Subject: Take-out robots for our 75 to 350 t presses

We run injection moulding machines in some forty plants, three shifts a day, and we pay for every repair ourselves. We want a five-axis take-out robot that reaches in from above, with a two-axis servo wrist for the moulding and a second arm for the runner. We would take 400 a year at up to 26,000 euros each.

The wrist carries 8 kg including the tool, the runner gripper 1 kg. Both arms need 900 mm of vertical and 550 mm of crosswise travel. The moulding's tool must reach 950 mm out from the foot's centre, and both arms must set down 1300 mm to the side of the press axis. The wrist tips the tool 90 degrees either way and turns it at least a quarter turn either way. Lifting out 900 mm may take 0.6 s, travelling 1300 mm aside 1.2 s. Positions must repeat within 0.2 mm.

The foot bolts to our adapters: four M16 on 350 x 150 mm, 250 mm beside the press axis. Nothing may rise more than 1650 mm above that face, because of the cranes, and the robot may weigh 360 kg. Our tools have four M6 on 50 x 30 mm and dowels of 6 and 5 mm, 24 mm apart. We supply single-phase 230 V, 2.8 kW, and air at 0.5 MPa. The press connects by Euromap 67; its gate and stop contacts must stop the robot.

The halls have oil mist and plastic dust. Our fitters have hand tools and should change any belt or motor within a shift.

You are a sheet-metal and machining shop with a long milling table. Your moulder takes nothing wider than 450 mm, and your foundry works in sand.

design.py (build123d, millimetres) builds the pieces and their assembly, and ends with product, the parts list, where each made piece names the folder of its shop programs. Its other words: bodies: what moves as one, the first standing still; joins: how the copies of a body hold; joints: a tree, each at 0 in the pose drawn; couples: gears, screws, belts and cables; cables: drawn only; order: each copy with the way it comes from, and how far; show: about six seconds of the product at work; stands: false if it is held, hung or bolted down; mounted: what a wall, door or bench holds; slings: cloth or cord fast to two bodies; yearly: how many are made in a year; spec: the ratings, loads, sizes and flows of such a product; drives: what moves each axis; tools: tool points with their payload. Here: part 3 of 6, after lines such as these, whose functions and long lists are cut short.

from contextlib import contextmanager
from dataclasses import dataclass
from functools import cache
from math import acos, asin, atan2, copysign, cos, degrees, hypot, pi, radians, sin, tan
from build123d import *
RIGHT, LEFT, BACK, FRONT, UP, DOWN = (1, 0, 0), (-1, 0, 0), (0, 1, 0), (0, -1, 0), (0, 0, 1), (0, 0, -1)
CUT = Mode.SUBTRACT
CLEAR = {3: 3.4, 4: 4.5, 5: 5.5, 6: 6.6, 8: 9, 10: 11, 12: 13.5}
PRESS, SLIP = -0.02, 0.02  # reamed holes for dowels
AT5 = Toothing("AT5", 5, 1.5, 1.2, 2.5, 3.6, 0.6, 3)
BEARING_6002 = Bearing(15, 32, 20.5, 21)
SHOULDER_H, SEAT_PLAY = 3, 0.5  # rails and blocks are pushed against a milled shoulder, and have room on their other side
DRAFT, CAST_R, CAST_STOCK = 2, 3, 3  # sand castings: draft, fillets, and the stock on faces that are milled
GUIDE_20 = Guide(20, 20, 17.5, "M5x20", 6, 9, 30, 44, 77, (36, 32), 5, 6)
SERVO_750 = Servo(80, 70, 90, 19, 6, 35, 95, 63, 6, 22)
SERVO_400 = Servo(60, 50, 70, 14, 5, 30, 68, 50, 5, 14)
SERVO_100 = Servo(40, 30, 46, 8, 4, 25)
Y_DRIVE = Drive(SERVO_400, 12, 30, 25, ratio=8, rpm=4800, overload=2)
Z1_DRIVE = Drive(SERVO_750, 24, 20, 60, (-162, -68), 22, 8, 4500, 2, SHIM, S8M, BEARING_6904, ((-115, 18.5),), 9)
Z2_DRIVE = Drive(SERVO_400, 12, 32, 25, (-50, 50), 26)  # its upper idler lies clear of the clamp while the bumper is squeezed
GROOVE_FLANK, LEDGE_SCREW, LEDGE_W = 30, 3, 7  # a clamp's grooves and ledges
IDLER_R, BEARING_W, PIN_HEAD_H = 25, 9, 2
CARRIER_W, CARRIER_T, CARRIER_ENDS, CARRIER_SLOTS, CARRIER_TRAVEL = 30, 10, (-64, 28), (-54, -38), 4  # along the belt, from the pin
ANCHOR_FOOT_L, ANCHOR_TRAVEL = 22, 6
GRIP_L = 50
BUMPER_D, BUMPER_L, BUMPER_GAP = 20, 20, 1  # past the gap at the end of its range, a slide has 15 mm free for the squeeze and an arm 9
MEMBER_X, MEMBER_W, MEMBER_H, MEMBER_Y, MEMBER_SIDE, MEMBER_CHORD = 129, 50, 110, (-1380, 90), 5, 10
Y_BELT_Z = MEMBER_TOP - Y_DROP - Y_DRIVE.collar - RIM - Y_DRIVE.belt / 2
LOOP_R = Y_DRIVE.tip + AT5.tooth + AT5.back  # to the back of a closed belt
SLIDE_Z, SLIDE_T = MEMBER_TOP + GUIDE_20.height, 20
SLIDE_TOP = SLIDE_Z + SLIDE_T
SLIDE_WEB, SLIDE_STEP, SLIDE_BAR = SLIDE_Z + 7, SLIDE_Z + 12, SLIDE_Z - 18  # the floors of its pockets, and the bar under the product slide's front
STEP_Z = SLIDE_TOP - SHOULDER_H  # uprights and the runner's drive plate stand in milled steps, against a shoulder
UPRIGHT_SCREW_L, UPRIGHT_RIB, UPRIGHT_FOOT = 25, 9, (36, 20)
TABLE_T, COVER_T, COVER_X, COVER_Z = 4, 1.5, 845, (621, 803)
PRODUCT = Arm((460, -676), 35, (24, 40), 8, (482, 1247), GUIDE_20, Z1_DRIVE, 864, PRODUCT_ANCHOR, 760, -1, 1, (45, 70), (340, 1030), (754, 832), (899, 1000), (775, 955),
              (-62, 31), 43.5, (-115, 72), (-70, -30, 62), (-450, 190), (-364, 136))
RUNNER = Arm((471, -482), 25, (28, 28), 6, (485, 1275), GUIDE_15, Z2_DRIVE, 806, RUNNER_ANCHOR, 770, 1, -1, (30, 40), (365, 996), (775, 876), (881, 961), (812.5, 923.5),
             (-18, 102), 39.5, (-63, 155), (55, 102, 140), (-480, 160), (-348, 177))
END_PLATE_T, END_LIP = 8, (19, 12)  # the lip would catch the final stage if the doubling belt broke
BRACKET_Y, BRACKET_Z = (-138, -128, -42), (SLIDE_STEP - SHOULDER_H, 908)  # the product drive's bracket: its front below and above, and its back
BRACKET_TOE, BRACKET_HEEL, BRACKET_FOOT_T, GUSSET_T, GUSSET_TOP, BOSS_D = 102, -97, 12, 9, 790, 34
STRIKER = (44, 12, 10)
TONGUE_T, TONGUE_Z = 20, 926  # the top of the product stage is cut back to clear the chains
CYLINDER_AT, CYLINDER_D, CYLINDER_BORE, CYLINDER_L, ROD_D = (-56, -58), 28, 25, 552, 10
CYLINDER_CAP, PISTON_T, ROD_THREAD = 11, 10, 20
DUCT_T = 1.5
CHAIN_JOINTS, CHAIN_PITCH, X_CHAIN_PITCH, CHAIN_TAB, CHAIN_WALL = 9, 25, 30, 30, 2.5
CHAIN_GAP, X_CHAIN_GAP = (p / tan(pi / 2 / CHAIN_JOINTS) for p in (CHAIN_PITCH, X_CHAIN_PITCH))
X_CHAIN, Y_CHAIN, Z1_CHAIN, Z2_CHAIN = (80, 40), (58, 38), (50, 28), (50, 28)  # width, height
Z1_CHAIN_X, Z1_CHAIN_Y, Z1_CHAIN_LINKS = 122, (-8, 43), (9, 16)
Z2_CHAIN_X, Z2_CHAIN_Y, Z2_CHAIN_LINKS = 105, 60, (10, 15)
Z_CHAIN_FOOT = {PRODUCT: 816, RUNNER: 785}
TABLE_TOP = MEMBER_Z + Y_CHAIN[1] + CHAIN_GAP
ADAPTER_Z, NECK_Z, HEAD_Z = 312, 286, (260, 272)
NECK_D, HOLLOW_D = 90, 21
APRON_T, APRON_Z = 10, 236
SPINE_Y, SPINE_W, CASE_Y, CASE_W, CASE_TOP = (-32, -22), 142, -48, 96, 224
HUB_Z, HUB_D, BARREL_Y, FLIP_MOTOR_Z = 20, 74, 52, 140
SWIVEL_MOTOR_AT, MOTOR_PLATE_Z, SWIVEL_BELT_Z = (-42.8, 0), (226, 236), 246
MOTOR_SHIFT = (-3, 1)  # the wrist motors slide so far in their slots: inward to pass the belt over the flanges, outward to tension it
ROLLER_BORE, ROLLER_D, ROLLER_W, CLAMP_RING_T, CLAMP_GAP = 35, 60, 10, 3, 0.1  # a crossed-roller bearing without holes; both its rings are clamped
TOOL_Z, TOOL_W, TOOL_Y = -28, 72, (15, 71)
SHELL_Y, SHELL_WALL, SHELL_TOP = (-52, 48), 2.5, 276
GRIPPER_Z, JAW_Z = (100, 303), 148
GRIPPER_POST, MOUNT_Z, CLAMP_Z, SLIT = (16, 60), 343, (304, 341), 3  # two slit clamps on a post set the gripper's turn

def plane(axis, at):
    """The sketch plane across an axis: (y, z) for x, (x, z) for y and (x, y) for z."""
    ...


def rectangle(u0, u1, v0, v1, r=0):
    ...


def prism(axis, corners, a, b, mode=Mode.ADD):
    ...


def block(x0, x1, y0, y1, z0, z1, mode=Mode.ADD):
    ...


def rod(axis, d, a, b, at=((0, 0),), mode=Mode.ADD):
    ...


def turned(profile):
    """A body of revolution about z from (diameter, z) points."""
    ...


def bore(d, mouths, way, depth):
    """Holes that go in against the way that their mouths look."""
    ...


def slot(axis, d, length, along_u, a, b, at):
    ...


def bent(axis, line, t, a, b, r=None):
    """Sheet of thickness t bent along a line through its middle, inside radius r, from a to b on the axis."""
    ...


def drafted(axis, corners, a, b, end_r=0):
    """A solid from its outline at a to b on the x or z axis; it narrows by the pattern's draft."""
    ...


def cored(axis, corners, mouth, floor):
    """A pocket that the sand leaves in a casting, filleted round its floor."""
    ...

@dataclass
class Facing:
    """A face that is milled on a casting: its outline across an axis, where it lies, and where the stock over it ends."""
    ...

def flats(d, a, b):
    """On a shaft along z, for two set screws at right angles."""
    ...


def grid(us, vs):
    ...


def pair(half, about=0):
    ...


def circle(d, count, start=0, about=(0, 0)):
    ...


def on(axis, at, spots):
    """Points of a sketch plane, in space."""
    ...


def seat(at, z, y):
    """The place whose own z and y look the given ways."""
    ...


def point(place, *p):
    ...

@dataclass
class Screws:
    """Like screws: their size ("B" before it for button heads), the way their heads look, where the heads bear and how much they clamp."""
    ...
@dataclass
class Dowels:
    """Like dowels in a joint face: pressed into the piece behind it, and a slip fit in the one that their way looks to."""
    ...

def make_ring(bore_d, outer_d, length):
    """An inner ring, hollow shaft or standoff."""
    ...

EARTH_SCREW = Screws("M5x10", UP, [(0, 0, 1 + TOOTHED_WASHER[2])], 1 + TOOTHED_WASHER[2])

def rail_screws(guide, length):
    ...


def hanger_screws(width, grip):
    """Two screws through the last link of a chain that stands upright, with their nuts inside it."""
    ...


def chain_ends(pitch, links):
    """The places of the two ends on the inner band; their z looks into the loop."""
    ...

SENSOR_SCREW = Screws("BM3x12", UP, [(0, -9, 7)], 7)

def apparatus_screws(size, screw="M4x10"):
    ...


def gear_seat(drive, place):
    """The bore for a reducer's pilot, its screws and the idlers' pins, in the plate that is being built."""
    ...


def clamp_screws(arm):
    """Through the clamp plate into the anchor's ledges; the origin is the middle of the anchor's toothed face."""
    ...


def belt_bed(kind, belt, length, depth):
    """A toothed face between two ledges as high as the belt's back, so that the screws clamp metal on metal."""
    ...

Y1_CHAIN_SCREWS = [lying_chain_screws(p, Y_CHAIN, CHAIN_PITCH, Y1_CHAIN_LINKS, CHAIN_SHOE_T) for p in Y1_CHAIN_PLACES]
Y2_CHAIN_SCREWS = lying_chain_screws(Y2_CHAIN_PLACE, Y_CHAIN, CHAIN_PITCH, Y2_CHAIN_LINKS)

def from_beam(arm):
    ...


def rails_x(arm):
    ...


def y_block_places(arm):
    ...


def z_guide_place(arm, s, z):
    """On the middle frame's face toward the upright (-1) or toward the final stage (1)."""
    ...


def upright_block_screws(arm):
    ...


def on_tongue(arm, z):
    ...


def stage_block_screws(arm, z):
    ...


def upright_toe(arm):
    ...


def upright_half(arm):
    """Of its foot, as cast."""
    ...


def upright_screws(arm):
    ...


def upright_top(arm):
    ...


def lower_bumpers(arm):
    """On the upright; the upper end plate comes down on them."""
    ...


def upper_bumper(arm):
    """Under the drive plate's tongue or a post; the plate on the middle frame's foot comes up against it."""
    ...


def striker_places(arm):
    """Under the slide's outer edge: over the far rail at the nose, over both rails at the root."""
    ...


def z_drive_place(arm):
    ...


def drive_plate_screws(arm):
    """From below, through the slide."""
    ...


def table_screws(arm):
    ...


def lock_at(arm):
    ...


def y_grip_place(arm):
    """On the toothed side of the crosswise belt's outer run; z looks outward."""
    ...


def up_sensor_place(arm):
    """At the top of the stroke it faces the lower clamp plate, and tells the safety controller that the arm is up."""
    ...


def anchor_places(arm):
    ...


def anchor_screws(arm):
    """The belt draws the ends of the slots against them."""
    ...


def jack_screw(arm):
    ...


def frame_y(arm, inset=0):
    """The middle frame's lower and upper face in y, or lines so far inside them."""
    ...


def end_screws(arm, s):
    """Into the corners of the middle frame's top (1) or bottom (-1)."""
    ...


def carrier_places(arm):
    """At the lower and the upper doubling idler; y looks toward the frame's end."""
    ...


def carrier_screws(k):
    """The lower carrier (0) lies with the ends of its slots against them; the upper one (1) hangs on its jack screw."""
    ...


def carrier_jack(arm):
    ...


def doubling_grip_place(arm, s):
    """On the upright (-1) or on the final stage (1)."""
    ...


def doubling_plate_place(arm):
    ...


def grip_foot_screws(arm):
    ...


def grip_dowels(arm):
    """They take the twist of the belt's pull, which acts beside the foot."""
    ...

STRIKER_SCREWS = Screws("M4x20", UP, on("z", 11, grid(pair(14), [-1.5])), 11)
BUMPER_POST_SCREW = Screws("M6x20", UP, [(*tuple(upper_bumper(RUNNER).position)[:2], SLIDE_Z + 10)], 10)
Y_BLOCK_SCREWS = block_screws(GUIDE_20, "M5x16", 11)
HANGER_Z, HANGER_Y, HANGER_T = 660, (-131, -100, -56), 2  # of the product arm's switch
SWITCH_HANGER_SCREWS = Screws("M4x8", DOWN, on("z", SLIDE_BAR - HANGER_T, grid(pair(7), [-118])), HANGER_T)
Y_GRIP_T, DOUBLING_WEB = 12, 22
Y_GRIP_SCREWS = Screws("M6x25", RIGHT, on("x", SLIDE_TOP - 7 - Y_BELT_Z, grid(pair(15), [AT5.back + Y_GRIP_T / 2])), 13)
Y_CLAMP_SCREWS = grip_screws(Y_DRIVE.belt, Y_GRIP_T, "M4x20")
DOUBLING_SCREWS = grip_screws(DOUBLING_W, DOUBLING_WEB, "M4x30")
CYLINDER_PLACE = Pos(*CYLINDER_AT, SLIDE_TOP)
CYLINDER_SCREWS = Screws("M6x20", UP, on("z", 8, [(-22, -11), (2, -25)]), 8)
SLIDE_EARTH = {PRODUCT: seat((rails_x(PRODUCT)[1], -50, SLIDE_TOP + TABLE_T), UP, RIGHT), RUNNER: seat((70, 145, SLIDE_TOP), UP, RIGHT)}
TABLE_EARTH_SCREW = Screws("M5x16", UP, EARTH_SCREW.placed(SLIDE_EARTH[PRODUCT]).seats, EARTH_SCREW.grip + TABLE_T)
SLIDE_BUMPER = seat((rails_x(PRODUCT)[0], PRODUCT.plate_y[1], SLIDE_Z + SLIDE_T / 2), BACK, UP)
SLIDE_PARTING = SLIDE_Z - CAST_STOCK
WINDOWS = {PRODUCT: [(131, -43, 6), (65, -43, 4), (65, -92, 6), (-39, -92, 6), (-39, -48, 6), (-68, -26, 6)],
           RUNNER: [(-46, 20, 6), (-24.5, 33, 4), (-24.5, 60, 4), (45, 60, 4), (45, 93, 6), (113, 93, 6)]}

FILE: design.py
SLIDE_POCKETS = {PRODUCT: [([(-10, -60), (-110, -160), (38, -160), (38, -60)], SLIDE_WEB),
                           ([(20, -160), (200, -160), (200, -92), (134, -92, 6), (134, -66, 10), (100, -30), (20, -30)], SLIDE_STEP),
                           ([(192, 3, 7), (238, 18, 7), (238, 64, 7), (192, 64, 7)], SLIDE_WEB)],
                 RUNNER: [(rectangle(-80, -46, 42, 135, 7), SLIDE_WEB),
                          ([(-14, 45), (-14, 135, 7), (121, 135, 7), (121, 110, 10), (95, 80), (60, 45)], SLIDE_WEB),
                          ([(-186, 16, 7), (-140, 0, 7), (-140, 79, 7), (-186, 63, 7)], SLIDE_WEB)]}
SLIDE_BAR_PLAN, SLIDE_BAR_POCKETS = rectangle(-58, 118, BRACKET_Y[0] + 4, BRACKET_HEEL, 8), [rectangle(*pair(16, x), -125, -106, 6) for x in pair(34)]


def slide_plan(arm):
    """Over both rails, open toward the other slide, with an ear for the belt's grip."""
    (far, near), (y0, y1), (e0, e1), window = rails_x(arm), arm.plate_y, pair(GRIP_L / 2 + 1, arm.y_grip), WINDOWS[arm]
    left, right, ear = far - MEMBER_W / 2, near + MEMBER_W / 2, y_grip_place(arm).position.X + arm.hand * (AT5.back + Y_GRIP_T + 4)
    if arm is RUNNER:
        return [(right, y0, 5), (right, y1, 5), (left, y1, 5), (left, e1 + 25, 12), (ear, e1, 5), (ear, e0, 5), (left, e0 - 25, 12), (left, y0, 5),
                (window[0][0], y0, 5), *window, (window[-1][0], y0, 5)]
    left, short = upright_toe(arm) - 7, arm.y_blocks[0] - GUIDE_20.block_l / 2 - 2.5
    return [(left, y0, 5), (far + 19, y0, 8), (far + 31, BRACKET_Y[0], 8), (near - 35, BRACKET_Y[0], 8), (near - 21, short, 8), (right, short, 5), (right, e0 - 25, 12), (ear, e0, 5),
            (ear, y1, 5), (window[0][0], y1, 5), *window, (window[-1][0], y1 + CAST_STOCK, 5), (left, y1 + CAST_STOCK, 5)]


def slide_facings(arm):
    """Steps with a shoulder for upright and drive; on the product slide also the seats of the blocks and of the bumper."""
    (far, near), (y0, y1), half, plate = rails_x(arm), arm.plate_y, upright_half(arm) + 4, z_drive_place(arm).position.X
    facings = [Facing("step for the upright", "z", rectangle(upright_toe(arm), -25, -half, half, 5.5), STEP_Z, SLIDE_TOP)]
    if arm is RUNNER:
        return [*facings, Facing("step for the drive", "z", rectangle(plate, plate + 16, 0, y1 + 20), STEP_Z, SLIDE_TOP)]
    front, beside = BRACKET_Y[0] - 20, GUIDE_20.block_w / 2 + 2
    return [*facings, Facing("step for the drive", "z", rectangle(25, BRACKET_TOE, front, -86, 5.5), BRACKET_Z[0], SLIDE_STEP),
            Facing("bumper's face", "z", rectangle(far - 50, far + 50, y1, y1 + 20), SLIDE_PARTING - 0.5, SLIDE_TOP),
            Facing("far blocks' seat", "z", rectangle(far - 50, far + beside, front, y1 + 20), SLIDE_Z, SLIDE_PARTING),
            Facing("near blocks' seat", "z", rectangle(near - beside, near + 120, front, y1 + 20), SLIDE_Z, SLIDE_PARTING)]


@cache
def make_slide_casting(arm):
    """Thick over the rails and thin between them; a bar under the product slide's front joins its two sides."""
    top, low = SLIDE_TOP + CAST_STOCK, SLIDE_BAR - CAST_STOCK
    with BuildPart() as casting:
        add(drafted("z", slide_plan(arm), SLIDE_PARTING, top))
        for corners, floor in SLIDE_POCKETS[arm]:
            cored("z", corners, top, floor)
        if arm is PRODUCT:
            add(drafted("z", SLIDE_BAR_PLAN, SLIDE_PARTING + 1, low))
            fillet(casting.edges(Select.NEW), CAST_R)
            for corners in SLIDE_BAR_POCKETS:
                cored("z", corners, low, SLIDE_PARTING)
    return casting.part


def slide_plate(arm):
    with BuildPart() as plate:
        add(make_slide_casting(arm))
        split(bisect_by=plane("z", SLIDE_TOP), keep=Keep.BOTTOM)
        split(bisect_by=plane("z", SLIDE_BAR if arm is PRODUCT else SLIDE_Z), keep=Keep.TOP)
        for facing in slide_facings(arm):
            facing.cut()
        for place in y_block_places(arm):
            Y_BLOCK_SCREWS.placed(place).holes(sunk=SLIDE_T - Y_BLOCK_SCREWS.grip)
        for screws in (drive_plate_screws(arm), Y_GRIP_SCREWS.placed(y_grip_place(arm))):
            screws.holes(sunk=7)
        for place in striker_places(arm):
            STRIKER_SCREWS.placed(place).holes(sunk=SLIDE_T - STRIKER_SCREWS.grip)
        bore(CLEAR[6], [(*lock_at(arm), SLIDE_TOP)], UP, SLIDE_T)
        for screws in (upright_screws(arm), table_screws(arm)):
            screws.tapped(SLIDE_T)
        (TABLE_EARTH_SCREW if arm is PRODUCT else EARTH_SCREW.placed(SLIDE_EARTH[arm])).tapped(SLIDE_T)
        if arm is PRODUCT:
            SWITCH_HANGER_SCREWS.tapped()
            bore(14, [point(CYLINDER_PLACE, 0, 0, 0)], UP, SLIDE_T + CAST_STOCK)
            CYLINDER_SCREWS.placed(CYLINDER_PLACE).tapped()
            Screws("M6x10", UP, [(0, 0, 0)], 0).placed(SLIDE_BUMPER).tapped()
        else:
            SENSOR_SCREW.placed(up_sensor_place(arm)).tapped(SLIDE_WEB - SLIDE_Z)
            BUMPER_POST_SCREW.holes(sunk=SLIDE_T - BUMPER_POST_SCREW.grip)
    return plate.part


@cache
def make_product_slide():
    return slide_plate(PRODUCT)


@cache
def make_runner_slide():
    return slide_plate(RUNNER)


@cache
def make_striker():
    """With the slide's edge it meets the bumper, and keeps it off the guide block's wiper"""
    with BuildPart() as striker:
        block(*pair(STRIKER[0] / 2), *pair(STRIKER[1] / 2), -STRIKER[2], 0)
        STRIKER_SCREWS.tapped(STRIKER[2])
    return striker.part


@cache
def make_bumper_post():
    """It hangs under the runner slide"""
    x, y, z = upper_bumper(RUNNER).position
    with BuildPart() as post:
        block(*pair(BUMPER_D / 2, x), *pair(BUMPER_D / 2, y), z, SLIDE_Z)
        BUMPER_POST_SCREW.tapped(SLIDE_Z - z)
    return post.part


@cache
def make_switch_hanger():
    """It holds the product arm's switch under the lower idler; its slots set the gap"""
    (toe, leg, end), high, low = HANGER_Y, SLIDE_BAR - HANGER_T / 2, HANGER_Z + HANGER_T / 2
    with BuildPart() as hanger:
        bent("x", [(toe, high), (leg, high), (leg, low), (end, low)], HANGER_T, -14, 14)
        slot("z", CLEAR[4], 8.5, False, SLIDE_BAR - HANGER_T, SLIDE_BAR, [p[:2] for p in SWITCH_HANGER_SCREWS.seats])
        SENSOR_SCREW.placed(up_sensor_place(PRODUCT)).clinched(HANGER_T)
    return hanger.part


@cache
def make_y_belt_grip():
    """It hangs under the slide's ear"""
    with BuildPart() as grip:
        block(-Y_DRIVE.belt / 2 - AT5.ledge - LEDGE_W, SLIDE_Z - Y_BELT_Z, *pair(GRIP_L / 2), AT5.back, AT5.back + Y_GRIP_T)
        Y_CLAMP_SCREWS.holes()
        Y_GRIP_SCREWS.tapped()
    return grip.part


def guide_seat(width):
    """The edges of the groove for a rail or its blocks: the shoulder that they lie against, and the side with room."""
    return -width / 2, width / 2 + SEAT_PLAY


def upright_facings(arm):
    """The channel for the blocks; the top, with the side that takes the doubling grip; and the lands for the foot's screws."""
    back, lip, top, toe, foot = -arm.face - arm.upright_t, SHOULDER_H - arm.face, upright_top(arm), upright_toe(arm), STEP_Z + UPRIGHT_FOOT[1]
    side, out, low = -arm.side * arm.stage[1] / 2, -arm.side * 60, arm.grips[0] - GRIP_L / 2 - 9
    return [Facing("channel", "x", rectangle(*guide_seat(arm.guide.block_w), STEP_Z - 30, top + 30), -arm.face, lip),
            Facing("top and side", "x", [(side, low, 7.5), (out, low), (out, top + 30), (-out, top + 30), (-out, top), (side, top)], back - 8, lip),
            *(Facing("land for the screws", "x", rectangle(*pair(25, s * 33), foot, foot + 20, 5.5), back - 6, toe) for s in (-1, 1))]


@cache
def make_upright_casting(arm):
    """An angle with a rib up its back."""
    face, back, tip = SHOULDER_H - arm.face + CAST_STOCK, -arm.face - arm.upright_t - 2, upright_toe(arm) - CAST_STOCK
    low, foot, top = STEP_Z - CAST_STOCK - 1, STEP_Z + UPRIGHT_FOOT[1] + 2, upright_top(arm) + CAST_STOCK
    wide, narrow = upright_half(arm), arm.stage[1] / 2 + CAST_STOCK
    side = [(wide, low, 5), *[(wide, foot + 4, 10), (narrow, foot + 24, 10)] * (wide > narrow), (narrow, top, 5)]
    with BuildPart() as casting:
        add(drafted("x", side + [(-y, z, r) for y, z, r in side[::-1]], face, tip))
        for s in (-1, 1):
            cored("x", rectangle(*pair(30, s * (30 + UPRIGHT_RIB / 2)), foot, top + 30, 6), tip, back)
        prism("y", [(tip, foot + 6), (back - 7, top), (tip, top)], -wide, wide, CUT)
    return casting.part


def upright(arm):
    """The two blocks in which the middle frame runs lie in its milled channel; its toe lies against the slide's shoulder, and its top carries the lower bumpers."""
    with BuildPart() as angle:
        add(make_upright_casting(arm))
        split(bisect_by=plane("x", SHOULDER_H - arm.face), keep=Keep.BOTTOM)
        split(bisect_by=plane("x", upright_toe(arm)), keep=Keep.TOP)
        split(bisect_by=plane("z", STEP_Z), keep=Keep.TOP)
        for facing in upright_facings(arm):
            facing.cut()
        upright_screws(arm).holes()
        for z in arm.slide_blocks:
            upright_block_screws(arm).placed(z_guide_place(arm, -1, z)).holes(sunk=UPRIGHT_FOOT[0])
        grip_foot_screws(arm).placed(doubling_grip_place(arm, -1)).tapped()
        grip_dowels(arm).placed(doubling_grip_place(arm, -1)).pressed()
        for place in lower_bumpers(arm):
            Screws("M6x10", UP, [(0, 0, 0)], 0).placed(place).tapped()
    return angle.part


@cache
def make_product_upright():
    return upright(PRODUCT)


@cache
def make_runner_upright():
    return upright(RUNNER)


BRACKET_PLACE = z_drive_place(PRODUCT)
BRACKET_WALL = (BRACKET_PLACE.position.X - Z1_DRIVE.plate + Z1_DRIVE.boss, BRACKET_PLACE.position.X + 2)
BRACKET_TONGUE = pair(BOSS_D / 2 + CAST_R + 0.5, upper_bumper(PRODUCT).position.Y)
BRACKET_FACINGS = [Facing("reducer's seat", "x", rectangle(BRACKET_Y[0] - 20, 0, PRODUCT.drive_z - SERVO_750.square / 2 - 3, BRACKET_Z[1] + 20), BRACKET_PLACE.position.X, BRACKET_WALL[1]),
                   Facing("sole", "z", rectangle(BRACKET_WALL[0] - 30, BRACKET_TOE + 30, BRACKET_Y[0] - 20, BRACKET_TONGUE[0] - 6), BRACKET_Z[0], BRACKET_Z[0] - CAST_STOCK - 1)]


@cache
def make_bracket_casting():
    """A wall with a foot and a gusset on the reducer's side, and a boss for each pin on the belt's side. Its tongue reaches through the slide, for the lower idler and the upper bumper."""
    (front, brow, back), (sole, top), (inner, outer), (t0, t1) = BRACKET_Y, BRACKET_Z, BRACKET_WALL, BRACKET_TONGUE
    tip, low, foot, heel = BRACKET_TOE + CAST_STOCK, sole - CAST_STOCK - 1, sole + BRACKET_FOOT_T, upper_bumper(PRODUCT).position.Z - CAST_STOCK
    knee, rib = PRODUCT.drive_z + Z1_DRIVE.idlers[0] - BOSS_D / 2, front + GUSSET_T
    with BuildPart() as casting:
        add(drafted("x", [(brow, top, 8), (brow, GUSSET_TOP + 32, 20), (front, GUSSET_TOP + 10, 20), (front, low, 4), (t0, low, 5), (t0, knee, 15), (t0 + 8, heel, 4), (t1 - 8, heel, 4),
                          (back, knee, 15), (back, top, 5)], inner, tip))
        cored("x", [(rib, foot, 7), (BRACKET_HEEL, foot, 4), (BRACKET_HEEL, heel - 20), (0, heel - 20), (0, top + 20), (front - 20, top + 20), (front - 20, GUSSET_TOP), (rib, GUSSET_TOP, 4)], tip, outer)
        prism("y", [(tip, foot + 4), (outer + 6, GUSSET_TOP + 2), (tip, GUSSET_TOP + 2)], front, BRACKET_HEEL, CUT)
        with Locations(*[BRACKET_PLACE * seat((*at, Z1_DRIVE.boss - Z1_DRIVE.plate + 1), DOWN, BACK) for at in Z1_DRIVE.pins]):
            high = Z1_DRIVE.boss + CAST_STOCK + 1
            Cone(BOSS_D / 2, BOSS_D / 2 - high * tan(radians(DRAFT)), high, align=(Align.CENTER, Align.CENTER, Align.MIN))
        fillet(casting.edges(Select.NEW), CAST_R)
        with Locations(BRACKET_PLACE * Pos(0, 0, -5)):
            Cone(*pair(15 * tan(radians(DRAFT)), SERVO_750.pilot / 2 - CAST_STOCK), 30, mode=CUT)  # the pilot's hole is cast in
    return casting.part


@cache
def make_product_drive_plate():
    """Its toe lies against the slide's shoulder, which sets pulley and idlers square to the belt."""
    with BuildPart() as plate:
        add(make_bracket_casting())
        split(bisect_by=plane("x", BRACKET_TOE), keep=Keep.BOTTOM)
        split(bisect_by=plane("x", BRACKET_WALL[0] - Z1_DRIVE.boss), keep=Keep.TOP)
        split(bisect_by=plane("z", upper_bumper(PRODUCT).position.Z), keep=Keep.TOP)
        for facing in BRACKET_FACINGS:
            facing.cut()
        gear_seat(Z1_DRIVE, BRACKET_PLACE)
        drive_plate_screws(PRODUCT).tapped(BRACKET_FOOT_T + 2)
        Screws("M6x10", UP, [(0, 0, 0)], 0).placed(upper_bumper(PRODUCT)).tapped()
    return plate.part


@cache
def make_runner_drive_plate():
    place = z_drive_place(RUNNER)
    inner, outer, top = RUNNER.front + 6, place.position.Y + SERVO_400.square / 2 + 3, RUNNER.drive_z + Z2_DRIVE.idlers[1] + 17
    with BuildPart() as plate:
        prism("x", [(inner, STEP_Z), (outer, STEP_Z), (outer, top, 12), (inner, top, 3)], place.position.X, place.position.X + Z2_DRIVE.plate)
        gear_seat(Z2_DRIVE, place)
        drive_plate_screws(RUNNER).tapped()
    return plate.part

def frame_section(arm, stock=0):
    """With a pad for each rail."""
    w, (y0, y1), pad, half = arm.half_w, frame_y(arm), arm.half_w + SHOULDER_H + stock, arm.guide.rail_w / 2 + 4
    side = [(w, y0, 2), (w, -half), (pad, -half), (pad, half), (w, half), (w, y1, 2)]
    return side + [(-x, y, *r) for x, y, *r in side[::-1]], rectangle(*pair(w - arm.wall), *frame_y(arm, arm.wall), 6)


def middle_frame(arm):
    """An extrusion with a rail in a milled groove on two opposite faces, the drive belt on the third and the doubling belt on the fourth."""
    outer, void = frame_section(arm)
    with BuildPart() as frame:
        prism("z", outer, *arm.z)
        prism("z", void, *arm.z, CUT)
        for s in (-1, 1):
            block(s * arm.half_w, s * (arm.half_w + SHOULDER_H), *guide_seat(arm.guide.rail_w), *arm.z, CUT)
            rail_screws(arm.guide, arm.rail_l).placed(z_guide_place(arm, s, sum(arm.z) / 2)).tapped(arm.wall)
        for place in anchor_places(arm):
            anchor_screws(arm).placed(place).tapped(arm.wall)
        for s in (1, -1):
            end_screws(arm, s).tapped()
        for k, place in enumerate(carrier_places(arm)):
            carrier_screws(k).placed(place).tapped(arm.wall)
    return frame.part


@cache
def make_product_frame():
    return middle_frame(PRODUCT)


@cache
def make_runner_frame():
    return middle_frame(RUNNER)


def belt_anchor(arm):
    """The teeth of the belt's end lie in its grooves; the slots in its foot let the jack screw draw it tight."""
    anchor, kind = arm.anchor, arm.drive.toothing
    half, end, sole = arm.drive.belt / 2 + kind.ledge + LEDGE_W, anchor.length / 2, -anchor.thick
    with BuildPart() as holder:
        belt_bed(kind, arm.drive.belt, anchor.length, anchor.thick)
        block(-half, half, -end - ANCHOR_FOOT_L, -end, sole, sole + anchor.foot)
        clamp_screws(arm).tapped(anchor.thick + kind.back)
        slot("z", CLEAR[5], CLEAR[5] + ANCHOR_TRAVEL, False, sole, sole + anchor.foot, [(p[0], -end - ANCHOR_FOOT_L / 2) for p in anchor_screws(arm).seats])
        Screws(f"M{anchor.jack}x14", BACK, [(0, end, sole + anchor.jack_z)], 0).tapped()
    return holder.part


@cache
def make_product_belt_anchor():
    return belt_anchor(PRODUCT)


@cache
def make_runner_belt_anchor():
    return belt_anchor(RUNNER)


@cache
def make_idler_carrier():
    """It holds a doubling idler's pin, whose head is shut in behind it, and slides on the middle frame as the belt is tensioned"""
    with BuildPart() as carrier:
        prism("z", rectangle(*pair(CARRIER_W / 2), *CARRIER_ENDS, 3), 0, CARRIER_T)
        bore(BEARING_6002.seat - 0.01, [(0, 0, CARRIER_T)], UP, CARRIER_T)
        bore(BEARING_6002.head + 1, [(0, 0, 0)], DOWN, PIN_HEAD_H)
        slot("z", CLEAR[5], CLEAR[5] + CARRIER_TRAVEL, False, 0, CARRIER_T, grid([0], CARRIER_SLOTS))
        Screws("M4x9", BACK, [(0, CARRIER_ENDS[1], CARRIER_T / 2)], 0).tapped()
    return carrier.part


def lipped_side(arm, y0, y1):
    """The +x edge of a plate on the middle frame's end, from y0 to y1."""
    edge, tip, half = arm.half_w + 1.5, arm.half_w + END_LIP[0], END_LIP[1] * (1 if y1 > y0 else -1)
    return [(edge, y0, 2), (edge, -half, 3), (tip, -half, 2), (tip, half, 2), (edge, half, 3), (edge, y1, 2)]


def end_plate(arm):
    """Its wing meets the bumpers, and it takes the jack screws of both belts."""
    near, far, notch = -arm.side * (arm.rear + CARRIER_T + 3), arm.side * (arm.front + arm.anchor.thick), arm.side * (arm.stage[1] / 2 + 1)
    edge, tip = -arm.half_w - 1.5, -arm.face - arm.upright_t - 1
    with BuildPart() as plate:
        wing = [(edge, far, 2), (edge, notch, 4), (tip, notch, 4)] if arm is RUNNER else [(tip, far, 4)]
        prism("z", [*lipped_side(arm, near, far), *wing, (tip, near, 4)], arm.z[1], arm.z[1] + END_PLATE_T)
        for screws in (end_screws(arm, 1), jack_screw(arm), carrier_jack(arm)):
            screws.holes()
    return plate.part


@cache
def make_product_end_plate():
    return end_plate(PRODUCT)


@cache
def make_runner_end_plate():
    return end_plate(RUNNER)


@cache
def make_rod_arm():
    """It ties the counterbalance's rod to the foot of the middle frame, and its ear meets the upper bumper."""
    (x, y), w, (front, rear), z = CYLINDER_AT, PRODUCT.half_w + 1.5, frame_y(PRODUCT, -1.5), PRODUCT.z[0]
    u, v, _ = upper_bumper(PRODUCT).position
    with BuildPart() as arm:
        prism("z", [(15, front - 8, 10), (u - 10, v - 10, 8), (u + 10, v - 10, 8), (u + 10, v + 12, 8), *lipped_side(PRODUCT, front, rear), (-w, rear, 2), (-w, -10, 20),
                    (x - 12, y + 5, 10), (x - 12, y - 12, 10), (x + 6, y - 12, 10), (-15, front - 8, 10)], z - END_PLATE_T, z)
        end_screws(PRODUCT, -1).holes()
        bore(CLEAR[8], [(x, y, z)], UP, END_PLATE_T)
    return arm.part


@cache
def make_cylinder_tube():
    """An air cylinder that carries over half of the arm's own weight; the upper room breathes through the silencer."""
    with BuildPart() as tube:
        prism("z", [(-30, -17, 5), (8, -35, 5), (14, -6, 5), (-22, 8, 5)], 0, CYLINDER_SCREWS.grip)
        rod("z", CYLINDER_D, 0, CYLINDER_L)
        for z in (0, CYLINDER_L - 24):
            rod("z", CYLINDER_D + 4, z, z + 24)
        rod("x", 10, -26, -14, [(0, 18)])
        rod("x", 9, -28, -14, [(0, CYLINDER_L - 8)])
        rod("x", 16, -70, -28, [(0, CYLINDER_L - 8)])
        rod("z", CYLINDER_BORE + 0.1, CYLINDER_CAP, CYLINDER_L - CYLINDER_CAP, mode=CUT)
        rod("z", ROD_D + 0.1, 0, CYLINDER_CAP, mode=CUT)
        CYLINDER_SCREWS.holes()
    return tube.part


PISTON_Z, ROD_END = CYLINDER_CAP + 10 - PRODUCT.z_range[0], PRODUCT.z[0] - SLIDE_TOP


@cache
def make_piston_rod():
    with BuildPart() as piston:
        turned([(0, ROD_END - ROD_THREAD), (8, ROD_END - ROD_THREAD), (8, ROD_END), (ROD_D, ROD_END), (ROD_D, PISTON_Z), (CYLINDER_BORE, PISTON_Z), (CYLINDER_BORE, PISTON_Z + PISTON_T), (0, PISTON_Z + PISTON_T)])
    return piston.part


def doubling_grip(arm):
    """One on the upright and one on the final stage hold the two runs of the doubling belt"""
    near, edge, foot, end, web = arm.half_w + 2, arm.stage[1] / 2, arm.rear + 3, arm.rear + 41, LOOP_R + DOUBLING_WEB
    heel = [(LOOP_R, foot), (near, foot), (near, edge)] if near > LOOP_R + 2 else [(LOOP_R, edge)]
    with BuildPart() as grip:
        prism("z", [(x, -arm.side * y) for x, y in [*heel, (arm.face + 20, edge), (arm.face + 20, foot), (web, foot), (web, end), (LOOP_R, end)]], *pair(GRIP_L / 2))
        DOUBLING_SCREWS.placed(doubling_plate_place(arm)).holes()
        grip_foot_screws(arm).holes()
        grip_dowels(arm).slipped(foot - edge)
    return grip.part


@cache
def make_product_doubling_grip():
    return doubling_grip(PRODUCT)


@cache
def make_runner_doubling_grip():
    return doubling_grip(RUNNER)


WRIST_PLACE, GRIPPER_PLACE = Pos(PRODUCT.stage_x, 0, 0), Pos(RUNNER.stage_x, 0, 0)
ADAPTER_SCREWS = Screws("M5x30", DOWN, on("z", ADAPTER_Z + 9, grid(pair(13), pair(16))), PRODUCT.stage_z[0] - ADAPTER_Z - 9)
ADAPTER_DOWELS = Dowels(5, 24, DOWN, on("z", PRODUCT.stage_z[0], grid([0], pair(16))), 12)
MOUNT_SCREWS = Screws("M5x25", DOWN, on("z", MOUNT_Z + 6, grid(pair(9), [-14])), RUNNER.stage_z[0] - MOUNT_Z - 6)
MOUNT_HALF, MOUNT_BACK, CLAMP_HALF, CLAMP_FRONT, PINCH_Y = 18, 20, 15, -19, 13
MOUNT_PINCH = Screws("M5x25", RIGHT, [(MOUNT_HALF - 5, PINCH_Y, (MOUNT_Z + RUNNER.stage_z[0]) / 2)], MOUNT_HALF - 5 + SLIT / 2)
CLAMP_PINCH = Screws("M5x20", RIGHT, on("x", CLAMP_HALF - 5, grid([-PINCH_Y], pair(9, sum(CLAMP_Z) / 2))), CLAMP_HALF - 5 + SLIT / 2)
MOUNT_SLIT, CLAMP_SLIT = (0, MOUNT_BACK, MOUNT_Z, RUNNER.stage_z[0]), (CLAMP_FRONT, 0, *CLAMP_Z)  # from and to in y and z
GRIPPER_SCREWS = Screws("M4x40", FRONT, on("y", -14, grid(pair(8), (278, 294))), 34)
DUCT_SCREWS = {PRODUCT: Screws("BM4x8", FRONT, on("y", -35 - DUCT_T, grid([99], (468, 620, 780))), DUCT_T),
               RUNNER: Screws("BM4x8", BACK, on("y", 20 + DUCT_T, grid([64], (400, 600, 815))), DUCT_T)}
GUARD_SCREWS = {PRODUCT: Screws("BM4x8", BACK, on("y", 35 + DUCT_T, grid([99], (362, 435))), DUCT_T),
                RUNNER: Screws("BM4x8", RIGHT, on("x", RUNNER.face + RUNNER.stage[0] + DUCT_T, grid([-12], (493, 680))), DUCT_T)}
HANGER_SCREWS = {PRODUCT: Screws("BM4x8", FRONT, on("y", -37, grid([76], (950, 968))), 2), RUNNER: Screws("BM4x8", RIGHT, on("x", 85, grid([0], (865, 891))), 2)}
STAGE_WALL, CABLE_SLOT, CABLE_SLOT_Z = 6, (70, 21), 457


def stage_section(arm, stock=0):
    lip, front, half = arm.face - SHOULDER_H - stock, arm.face + arm.stage[0], arm.stage[1] / 2
    outer = [(lip, -half), (front, -half, 3), (front, half, 3), (lip, half)]
    if arm is RUNNER:
        return outer, [rectangle(*pair(8, arm.stage_x), -8, 8, 6)]
    x = pair(arm.stage[0] / 2 - STAGE_WALL, arm.stage_x)
    return outer, [rectangle(*x, *y, 3) for y in ((-29, -21.5), (-10.5, 10.5), (21.5, 29))]


def final_stage(arm):
    """An extrusion; the blocks lie in a milled channel, and their screws pass through its webs."""
    outer, voids = stage_section(arm)
    with BuildPart() as stage:
        prism("z", outer, *arm.stage_z)
        for void in voids:
            prism("z", void, *arm.stage_z, CUT)
        block(arm.face - SHOULDER_H, arm.face, *guide_seat(arm.guide.block_w), *arm.stage_z, CUT)
        grip_dowels(arm).placed(doubling_grip_place(arm, 1)).pressed(STAGE_WALL + 2 if arm is PRODUCT else 0)
        for z in arm.stage_blocks:
            screws = stage_block_screws(arm, z)
            screws.holes(sunk=(TONGUE_T if on_tongue(arm, z) else arm.stage[0]) - screws.grip)
        for screws in (grip_foot_screws(arm).placed(doubling_grip_place(arm, 1)), DUCT_SCREWS[arm], HANGER_SCREWS[arm]):
            screws.tapped(STAGE_WALL + 1 if arm is PRODUCT else 16 if screws.way[1] else 9)
        GUARD_SCREWS[arm].tapped(STAGE_WALL + 1 if arm is PRODUCT else 0)
        if arm is PRODUCT:
            ADAPTER_SCREWS.placed(WRIST_PLACE).tapped()
            ADAPTER_DOWELS.placed(WRIST_PLACE).pressed()
            slot("x", *CABLE_SLOT[::-1], False, arm.stage_x, arm.face + arm.stage[0], [(0, CABLE_SLOT_Z)])
            block(arm.face + TONGUE_T, arm.face + arm.stage[0], *pair(arm.stage[1] / 2), TONGUE_Z, arm.stage_z[1], CUT)
        else:
            MOUNT_SCREWS.placed(GRIPPER_PLACE).tapped()
    return stage.part


@cache
def make_product_stage():
    return final_stage(PRODUCT)


@cache
def make_runner_stage():
    return final_stage(RUNNER)


DUCT_X, DUCT_Z = 127, (455, 905)
GUARD_Z, GUARD_LEG_Y, SCALLOP = (342, 418, 453), -12, (3, 48, 10)  # the cable guard's foot, band and top; the scallop's middle, width and depth
RUNNER_DUCT_X, RUNNER_DUCT_Y, RUNNER_DUCT_Z = 91, (59, 70, 85), (378, 430, 485, 500, 530, 560, 845)  # the steps of its edge
RUNNER_GUARD_Z, RUNNER_GUARD_WING, RUNNER_GUARD_SLANT = (438, 700), 57, 23


@cache
def make_product_duct():
    y = -35 - DUCT_T / 2
    with BuildPart() as duct:
        bent("z", [(92, y), (DUCT_X, y), (DUCT_X, 74), (100, 74)], DUCT_T, *DUCT_Z)
        DUCT_SCREWS[PRODUCT].holes()
    return duct.part


@cache
def make_cable_guard():
    """An inverted L: its band wraps round the final stage, under the duct, and covers the slot where the air tubes enter it. Its top is scalloped."""
    y, (foot, band, top), (middle, width, depth) = PRODUCT.stage[1] / 2 + DUCT_T / 2, GUARD_Z, SCALLOP
    radius = width ** 2 / (8 * depth) + depth / 2
    with BuildPart() as guard:
        bent("z", [(92, y), (DUCT_X, y), (DUCT_X, -y), (90, -y)], DUCT_T, foot, top)
        prism("x", rectangle(-2 * y, GUARD_LEG_Y, foot - 10, band, 2), 80, DUCT_X + 2, CUT)
        rod("x", 2 * radius, DUCT_X - 2, DUCT_X + 2, [(middle, top - depth + radius)], CUT)
        GUARD_SCREWS[PRODUCT].holes()
    return guard.part


@cache
def make_runner_duct():
    """A channel above; below, its edge is stepped, with a drilled tab to which the gripper's tube and cable are tied."""
    x, y, (narrow, wide, tab), (foot, tab0, tab1, notch0, notch1, fold, top) = RUNNER_DUCT_X, 20 + DUCT_T / 2, RUNNER_DUCT_Y, RUNNER_DUCT_Z
    with BuildPart() as duct:
        bent("z", [(56, y), (x, y), (x, narrow)], DUCT_T, foot, top)
        bent("z", [(x, narrow), (x, wide + 3), (74, wide + 3)], DUCT_T, fold, top)
        prism("x", [(narrow, tab0), (tab, tab0, 2), (tab, tab1, 2), (wide, tab1, 2), (wide, notch0, 2), (narrow, notch0)], *pair(DUCT_T / 2, x))
        prism("x", [(narrow, notch1), (wide, notch1, 2), (wide, fold), (narrow, fold)], *pair(DUCT_T / 2, x))
        rod("x", 6, x - 1, x + 1, grid([wide + 2], pair(7, (tab0 + tab1) / 2)), CUT)
        DUCT_SCREWS[RUNNER].holes()
    return duct.part


@cache
def make_runner_guard():
    """Its slanted wing covers the gap between the final stage and its rail."""
    x, y = RUNNER.face + RUNNER.stage[0] + DUCT_T / 2, -20 - DUCT_T / 2
    wing = Pos(x, y, 0) * Rot(0, 0, RUNNER_GUARD_SLANT)
    with BuildPart() as guard:
        bent("z", [point(wing, -RUNNER_GUARD_WING, 0, 0)[:2], (x, y), (x, 18)], DUCT_T, *RUNNER_GUARD_Z)
        GUARD_SCREWS[RUNNER].holes()
        with BuildSketch(Plane(wing * Plane.XZ.location)):
            with Locations((-20, 476)):
                SlotOverall(48, 20, rotation=90)
        extrude(amount=DUCT_T, both=True, mode=CUT)
    return guard.part


def z_chain_places(arm):
    x, ys, links = (Z1_CHAIN_X, Z1_CHAIN_Y, Z1_CHAIN_LINKS) if arm is PRODUCT else (Z2_CHAIN_X, [Z2_CHAIN_Y], Z2_CHAIN_LINKS)
    return [seat((x, y, Z_CHAIN_FOOT[arm] + links[1] * CHAIN_PITCH), RIGHT, FRONT) for y in ys]


def z_chain_screws(arm, k):
    """At the final stage (0) or at the slide (1)."""
    section, links = (Z1_CHAIN, Z1_CHAIN_LINKS) if arm is PRODUCT else (Z2_CHAIN, Z2_CHAIN_LINKS)
    return [hanger_screws(section[0], (2, TABLE_T)[k]).placed(place * chain_ends(CHAIN_PITCH, links)[k]) for place in z_chain_places(arm)]


@cache
def make_product_chain_hanger():
    x = Z1_CHAIN_X + 1
    with BuildPart() as hanger:
        bent("z", [(84, -36), (x, -36), (x, 71), (96, 71)], 2, 991, 1050)
        prism("y", [(68, 940), (98, 940), (116, 985), (116, 991), (84, 991), (84, 1010), (68, 990)], -37, -35)
        HANGER_SCREWS[PRODUCT].holes()
        for screws in z_chain_screws(PRODUCT, 0):
            screws.holes()
        for z in ((1014, 1028), (1040, 1051)):
            prism("x", rectangle(9, 26, *z, 1), x - 1, x + 1, CUT)
    return hanger.part


@cache
def make_runner_chain_hanger():
    x = RUNNER.face + RUNNER.stage[0] + 1
    with BuildPart() as hanger:
        bent("z", [(x, -16), (x, 14), (Z2_CHAIN_X + 1, 36), (Z2_CHAIN_X + 1, 88)], 2, 852, 940)
        prism("x", [(48, 852), (88, 852), (88, 905)], Z2_CHAIN_X - 1, Z2_CHAIN_X + 3, CUT)
        HANGER_SCREWS[RUNNER].holes()
        z_chain_screws(RUNNER, 0)[0].holes()
    return hanger.part


def post_x(arm):
    return z_chain_places(arm)[0].position.X + CHAIN_GAP


def post_y(arm):
    half = (Z1_CHAIN if arm is PRODUCT else Z2_CHAIN)[0] / 2
    return z_chain_places(arm)[0].position.Y - half, z_chain_places(arm)[-1].position.Y + half


def post_screws(arm):
    y0, y1 = post_y(arm)
    return Screws("M5x12", UP, on("z", TABLE_TOP + TABLE_T, grid([post_x(arm) - 22], (y0 + 13, y1 - 13))), TABLE_T)


def chain_post(arm):
    """It holds the fixed end of the arched chain"""
    x, z = post_x(arm) - TABLE_T / 2, TABLE_TOP + TABLE_T / 2
    with BuildPart() as post:
        bent("y", [(x - 30, z), (x, z), (x, Z_CHAIN_FOOT[arm] + CHAIN_PITCH)], TABLE_T, *post_y(arm))
        post_screws(arm).holes()
        for screws in z_chain_screws(arm, 1):
            screws.holes()
    return post.part


@cache
def make_product_chain_post():
    return chain_post(PRODUCT)


@cache
def make_runner_chain_post():
    return chain_post(RUNNER)


COVER_Y = {PRODUCT: (-74, 121), RUNNER: (64, 202)}
VALVES, VALVES_AT, TUBE_HOLE = (70, 60, 50), {PRODUCT: (325, 55), RUNNER: (312, 120)}, {PRODUCT: (345, -14), RUNNER: (245, 128)}
TUBE_HOLE_D, TUBE_SLOT_W, TUBE_SLOT_X = 26, 10, 277.8
TUBE_SLOTS = {PRODUCT: (46, (TUBE_SLOT_X, Z1_CHAIN_Y[1])), RUNNER: (16, (261, Z2_CHAIN_Y + 19))}  # under the rising runs of the arched chains


def cover_screws(arm):
    return Screws("BM4x8", BACK, on("y", COVER_Y[arm][1], grid([COVER_X - arm.at[0] - x for x in (30, 95)], [TABLE_TOP - 24])), COVER_T)


def valve_place(arm):
    return seat((*VALVES_AT[arm], TABLE_TOP - TABLE_T), DOWN, BACK)


def table_nuts(arm):
    chains = Y1_CHAIN_SCREWS if arm is PRODUCT else [Y2_CHAIN_SCREWS]
    return [*(s[1].placed(from_beam(arm)) for s in chains), post_screws(arm), cover_screws(arm), apparatus_screws(VALVES).placed(valve_place(arm))]


def chain_table(arm):
    """It reaches out from the slide over the shelf and carries the chains' ends, the valves and the cover."""
    root, end, low, high = rails_x(arm)[1], COVER_X - arm.at[0] - 3.5, SLIDE_TOP + TABLE_T / 2, TABLE_TOP - TABLE_T / 2
    front, lip = -110 if arm is PRODUCT else 40, COVER_Y[arm][1] - COVER_T - TABLE_T / 2
    with BuildPart() as table:
        bent("y", [(root - (26 if arm is PRODUCT else 20), low), (root + 27, low), (root + 27 + high - low, high), (end, high)], TABLE_T, front, lip - 1.5 * TABLE_T)
        bent("x", [(lip - 3 * TABLE_T, high), (lip, high), (lip, TABLE_TOP - 34)], TABLE_T, end - 110, end - 8)
        if arm is RUNNER:
            block(post_x(arm) + 1, end, front, COVER_Y[arm][0] + 4, low, TABLE_TOP, CUT)
        else:
            bore(CLEAR[6], [(*lock_at(arm), SLIDE_TOP + TABLE_T)], UP, TABLE_T)
            TABLE_EARTH_SCREW.holes()
        table_screws(arm).holes()
        for screws in table_nuts(arm):
            screws.clinched(TABLE_T)
        bore(TUBE_HOLE_D, [(*TUBE_HOLE[arm], TABLE_TOP)], UP, TABLE_T)
        slot("z", TUBE_SLOT_W, TUBE_SLOTS[arm][0], False, TABLE_TOP - TABLE_T, TABLE_TOP, [TUBE_SLOTS[arm][1]])
    return table.part


@cache
def make_product_chain_table():
    return chain_table(PRODUCT)


@cache
def make_runner_chain_table():
    return chain_table(RUNNER)


def slide_cover(arm, corners, flanges, flare=0):
    """A face with flanges folded inward. flanges: for an edge's number, its depth, how far from each end it begins, and a corner cut from it.
    flare: the angle by which the last edge's flange stands open."""
    x, t, points = COVER_X - arm.at[0], COVER_T, [Vector(*c) for c in corners]
    edges = list(zip(points, [*points[1:], points[0]]))
    ways, backs, face = [(b - a).normalized() for a, b in edges], [2 * t * (k in flanges) for k in range(len(edges))], []
    for k, p in enumerate(points):
        u, v = ways[k - 1], ways[k]
        corner = p + (v * backs[k - 1] - u * backs[k]) / u.cross(v).Z
        face.append((corner.X, corner.Y))
    leaves = []
    for k, (depth, start, end, trim) in flanges.items():
        with BuildPart() as leaf:
            bent("z", [(x - t / 2, -2.5 * t), (x - t / 2, -t / 2), (x - depth, depth * tan(radians(flare * (k == len(edges) - 1))) - t / 2)], t, start, (edges[k][1] - edges[k][0]).length - end)
            if trim:
                prism("y", [(x - u, v) for u, v in trim], -t, 0, CUT)
        leaves.append(Plane((0, points[k].X, points[k].Y), x_dir=RIGHT, z_dir=(0, ways[k].X, ways[k].Y)).location * leaf.part)
    with BuildPart() as cover:
        prism("x", face, x - t, x)
        add(leaves)
        cover_screws(arm).holes()
    return cover.part


@cache
def make_product_slide_cover():
    (y0, y1), (z0, z1) = COVER_Y[PRODUCT], COVER_Z
    return slide_cover(PRODUCT, [(y0 + 72, z0), (y1, z0), (y1, z1), (y0, z1), (y0, 745)],
                       {1: (120, 0, 4, None), 2: (55, 4, 0, None), 4: (180, 2, 2, [(180, 0), (138, 82), (138, 150), (180, 150)])})


@cache
def make_runner_slide_cover():
    (y0, y1), (z0, z1) = COVER_Y[RUNNER], COVER_Z
    return slide_cover(RUNNER, [(y0, z0), (y1 - 51, z0), (y1, 720), (y1, z1), (y0, z1)], {2: (110, 2, z1 - 744, None), 3: (55, 0, 4, None), 4: (130, 4, 0, None)}, 19)


def slit_clamp(slit, pinch, half):
    """The bore for the post, the slit, and the screws that draw it shut."""
    y0, y1, z0, z1 = slit
    rod("z", GRIPPER_POST[0] + SLIP, z0, z1, mode=CUT)
    block(*pair(SLIT / 2), y0, y1, z0, z1, CUT)
    pinch.holes(sunk=5)
    pinch.tapped(half)


@cache
def make_gripper_mount():
    """The upper clamp, screwed under the final stage."""
    with BuildPart() as mount:
        prism("z", rectangle(*pair(MOUNT_HALF), -MOUNT_BACK - 2, MOUNT_BACK, 2), MOUNT_Z, RUNNER.stage_z[0])
        slit_clamp(MOUNT_SLIT, MOUNT_PINCH, MOUNT_HALF)
        MOUNT_SCREWS.holes(sunk=6)
    return mount.part


@cache
def make_gripper_clamp():
    """The lower clamp; the gripper is screwed to the leg behind it."""
    (low, top), back, foot = CLAMP_Z, MOUNT_BACK + 8, 268
    with BuildPart() as clamp:
        prism("x", [(CLAMP_FRONT, top), (CLAMP_FRONT, low), (MOUNT_BACK, low), (MOUNT_BACK, foot), (back, foot), (back, top)], *pair(CLAMP_HALF))
        slit_clamp(CLAMP_SLIT, CLAMP_PINCH, CLAMP_HALF)
        GRIPPER_SCREWS.tapped(8)
    return clamp.part


def serration(x):
    """The teeth of a jaw, about a line at x."""
    return [(x + (-1.2, 1.2)[k % 2], GRIPPER_Z[0] + 2 * k) for k in range(6)]


@cache
def make_gripper_body():
    """A runner gripper: a small cylinder between two cheeks, and the fixed jaw."""
    with BuildPart() as body:
        prism("y", rectangle(-15, 15, JAW_Z - 8, GRIPPER_Z[1], 5), -14, 20)
        block(-15, 0.5, -8, 14, JAW_Z - 8, JAW_Z + 22, CUT)
        for s in (-1, 1):
            block(s * 11, s * 15, -8, 14, JAW_Z + 30, 262, CUT)
        prism("y", [(9, JAW_Z - 7), (9, GRIPPER_Z[0]), *serration(-0.2), (1, JAW_Z - 7)], -10, 16)
        slot("x", 6, 22, False, 1, 9, [(3, GRIPPER_Z[0] + 22)])
        rod("y", 5, -14, 20, [(-7, JAW_Z)])
        for y in (-15.5, 20):
            rod("y", 7, y, y + 1.5, grid(pair(7), [JAW_Z]))
        block(11, 16, -2, 5, 204, 242)  # the presence switch
        GRIPPER_SCREWS.holes()
    return body.part


@cache
def make_gripper_jaw():
    with BuildPart() as jaw:
        prism("y", [*serration(-0.5), (-2, GRIPPER_Z[0] + 14), (-2, JAW_Z + 5, 4), (-12, JAW_Z + 5, 4), (-12, JAW_Z - 15), (-7, GRIPPER_Z[0])], -7.8, 13.8)
        rod("y", 5.1, -8, 14, [(-7, JAW_Z)], CUT)
    return jaw.part


# ---------------------------------------------------------------- wrist
def at_hub(y, way=BACK):
    return seat((0, y, HUB_Z), way, UP)


def round_hub(size, way, y, diameter, count, grip, start=0):
    return Screws(size, way, on("y", y, circle(diameter, count, start, (0, HUB_Z))), grip)


SMALL_MOTOR_L, SMALL_BELT_W, SPLINE_D, SPLINE_Y, FLEX_Y = 80, 6, 60, (-23.5, -17), (-23, 4)
FLIP_BELT_Y, INPUT_BEARING_Y, SHAFT_D, SEAL_D, WRIST_POST_D = -40, -31, 42, 55, 8
INPUT_BEARING_BACK, INPUT_RECESS_D = INPUT_BEARING_Y + 6, 34  # a 698 bearing, flush with the floor of its recess; the shaft's collar and the pulley's hub hold its inner ring
ROLLER_Y, SPIGOT_Y = BARREL_Y - ROLLER_W, BARREL_Y + 4
NECK_SCREWS = Screws("M5x20", UP, on("z", ADAPTER_Z + 10, circle(81, 6, 30)), 10)
HEAD_SCREWS = Screws("M4x20", DOWN, on("z", HEAD_Z[0], grid(pair(32), pair(18.5))), HEAD_Z[1] - HEAD_Z[0])
SPINE_SCREWS = Screws("M5x20", FRONT, on("y", SPINE_Y[0] - APRON_T, grid((*pair(48), *pair(26)), [(APRON_Z + HEAD_Z[0]) / 2])), APRON_T)
MOTOR_PLATE_SCREWS = Screws("M4x20", FRONT, on("y", SPINE_Y[0], grid((-14, 22), [sum(MOTOR_PLATE_Z) / 2])), 10)
SWIVEL_MOTOR = seat((*SWIVEL_MOTOR_AT, MOTOR_PLATE_Z[0]), DOWN, RIGHT)
FLIP_MOTOR = seat((0, SPINE_Y[1], FLIP_MOTOR_Z), BACK, DOWN)
WRIST_EARTH = seat((20, SPINE_Y[1], 198), BACK, DOWN)
SPLINE_SCREWS = round_hub("M3x12", BACK, SPLINE_Y[1], 54, 12, 6.5, 15)
INPUT_BEARING_SCREWS = round_hub("BM4x6", BACK, INPUT_BEARING_BACK, 25, 2, 0)  # their heads hold its outer ring against the wave generator's thrust
BARREL_SCREWS = round_hub("M3x12", FRONT, SPINE_Y[0] + 4, 66, 6, 6)
FLEX_SCREWS = round_hub("M4x12", FRONT, FLEX_Y[1] - 5, 22, 6, 5)
ROLLER_SCREWS = round_hub("M3x12", BACK, BARREL_Y + CLAMP_RING_T, 67, 8, CLAMP_RING_T + CLAMP_GAP, 22.5)
TOOL_SCREWS = round_hub("M4x25", BACK, TOOL_Y[1], 26, 6, TOOL_Y[1] - SPIGOT_Y)
TOOL_NECK_SCREWS = Screws("M6x20", DOWN, on("z", TOOL_Z - 10, grid(pair(13), pair(15, 38))), 10)
TOOL_NECK_DOWELS = Dowels(5, 14, DOWN, on("z", TOOL_Z, grid(pair(12), [38])), 7)
CASE_DOWELS = Dowels(4, 20, FRONT, on("y", SPINE_Y[0], grid(pair(39), [84])), 10)  # they bring the input shaft's two bearings in line
HEAD_DOWELS = Dowels(4, 20, FRONT, on("y", SPINE_Y[0], grid(pair(12), [(APRON_Z + HEAD_Z[0]) / 2])), 10)  # these and the next centre the sleeve in the hollow shaft
MOTOR_PLATE_DOWELS = Dowels(4, 16, BACK, on("y", SPINE_Y[1], grid((-6, 13), [sum(MOTOR_PLATE_Z) / 2])), 10)
CAP_RING_SCREWS = round_hub("M3x8", FRONT, CASE_Y - 4, 57, 8, 4, 22.5)
LID_SCREWS = Screws("BM4x25", FRONT, on("y", CASE_Y - DUCT_T, grid(pair(39), (68, 178))), SPINE_Y[0] - CASE_Y + DUCT_T)
CASE_SCREW = Screws("BM4x25", FRONT, [(0, CASE_Y, CASE_TOP - 13)], SPINE_Y[0] - CASE_Y)
TUBE_BLOCK_X, TUBE_PORTS = (50, 66), grid((12, 28), (184, 199, 214))
TUBE_BLOCK_SCREWS = Screws("M4x20", FRONT, on("y", SPINE_Y[0], grid([57], (192, 214))), 10)
PORT_W, PORT_SIDE_Z = 14, -15.5
PORT_X, PORT_TOP, PORTS_Y = (TOOL_W + PORT_W) / 2, -6, [20.5 + 9 * k for k in range(6)]
CLIP_AT, CLIP_Z, CLIP_HOLES = (117, 45), (62, 110), (-18, 0, 18)
PORT_SCREWS = Screws("M3x16", RIGHT, on("x", TOOL_W / 2 + 10.5, grid((31, 45, 65), [TOOL_Z + 5])), 10.5)
TIE_Z, TIE_SCREW = (221.5, 225.5), Screws("M3x8", BACK, [(-10, SPINE_Y[1] + 3, 214)], 3)
FRONT_SHELL_SCREWS = Screws("M3x8", FRONT, on("y", SPINE_Y[0] - SHELL_WALL, grid(pair(81), [240]) + grid(pair(66), [172]) + [(-66, 84)]), SHELL_WALL)
WRIST_POSTS, WRIST_POST_L = grid(pair(52), [104]), SHELL_Y[1] - SHELL_WALL - SPINE_Y[1]
WRIST_POST_SCREWS = Screws("M3x16", FRONT, on("y", SPINE_Y[0], WRIST_POSTS), 10)
REAR_SHELL_SCREWS = Screws("BM3x10", BACK, on("y", SHELL_Y[1], grid((-45, 18), [sum(MOTOR_PLATE_Z) / 2]) + WRIST_POSTS), SHELL_WALL)


def motor_slots(axis, at, along_u, outward, a, b):
    """For a wrist motor's pilot and screws."""
    shift, travel = outward * sum(MOTOR_SHIFT) / 2, MOTOR_SHIFT[1] - MOTOR_SHIFT[0]
    middle = (at[0] + shift * along_u, at[1] + shift * (not along_u))
    for d, spots in ((SERVO_100.pilot + 0.1, [middle]), (CLEAR[4], circle(SERVO_100.circle, 4, 45, middle))):
        slot(axis, d, d + travel, along_u, a, b, spots)


@cache
def make_wrist_adapter():
    with BuildPart() as adapter:
        prism("z", rectangle(*pair(NECK_D / 2), *pair(NECK_D / 2 + 2), 6), ADAPTER_Z, ADAPTER_Z + NECK_SCREWS.grip)
        prism("z", rectangle(-30, 30, -35, 35, 3), ADAPTER_Z, PRODUCT.stage_z[0])
        bore(70.02, [(0, 0, ADAPTER_Z)], DOWN, 2.5)
        bore(HOLLOW_D, [(0, 0, ADAPTER_Z)], DOWN, PRODUCT.stage_z[0] - ADAPTER_Z)
        ADAPTER_SCREWS.holes(sunk=9)
        ADAPTER_DOWELS.slipped(PRODUCT.stage_z[0] - ADAPTER_Z)
        NECK_SCREWS.holes()
    return adapter.part


@cache
def make_swivel_ring():
    """The output of the hollow strain-wave unit: the outer race of its crossed rollers, and its flexspline."""
    with BuildPart() as ring:
        turned([(66, NECK_Z), (NECK_D, NECK_Z), (NECK_D, ADAPTER_Z), (70, ADAPTER_Z), (70, ADAPTER_Z + 2), (HOLLOW_D, ADAPTER_Z + 2), (HOLLOW_D, ADAPTER_Z - 4), (66, ADAPTER_Z - 4)])
        NECK_SCREWS.tapped(14)
    return ring.part


@cache
def make_swivel_case():
    top = HEAD_Z[1]
    with BuildPart() as case:
        turned([(30.1, top - 3), (49.98, top - 3), (49.98, top), (90, top), (90, NECK_Z - 0.5), (65.9, NECK_Z - 0.5), (65.9, ADAPTER_Z - 4.1), (30.1, ADAPTER_Z - 4.1)])
        HEAD_SCREWS.tapped(11)
    return case.part


@cache
def make_swivel_input():
    """The unit's hollow shaft, with flats for its pulley's set screws."""
    with BuildPart() as shaft:
        add(make_ring(HOLLOW_D, 30, ADAPTER_Z - 4.2 - MOTOR_PLATE_Z[1] - 2))
        flats(30, 12, 21)
    return shaft.part


@cache
def make_wrist_head():
    """The spine stands against its underside and is screwed to its apron."""
    front = SPINE_Y[0] - APRON_T
    with BuildPart() as head:
        prism("z", rectangle(-62, 62, front, 38, 8), *HEAD_Z)
        prism("z", [(-62, SPINE_Y[0]), (-62, front, 8), (62, front, 8), (62, SPINE_Y[0])], APRON_Z, HEAD_Z[0])
        rod("z", 50, *HEAD_Z, mode=CUT)
        HEAD_SCREWS.holes()
        SPINE_SCREWS.holes()
        HEAD_DOWELS.slipped(APRON_T)
    return head.part


def hub_end(half, z):
    """The outline round the hub, from a width of 2 x half at height z."""
    r = HUB_D / 2 + 0.5
    return [(half, z, 8), (r, z - 1.2 * (half - r), 8), (r, HUB_Z - r, r - 0.1), (-r, HUB_Z - r, r - 0.1), (-r, z - 1.2 * (half - r), 8), (-half, z, 8)]
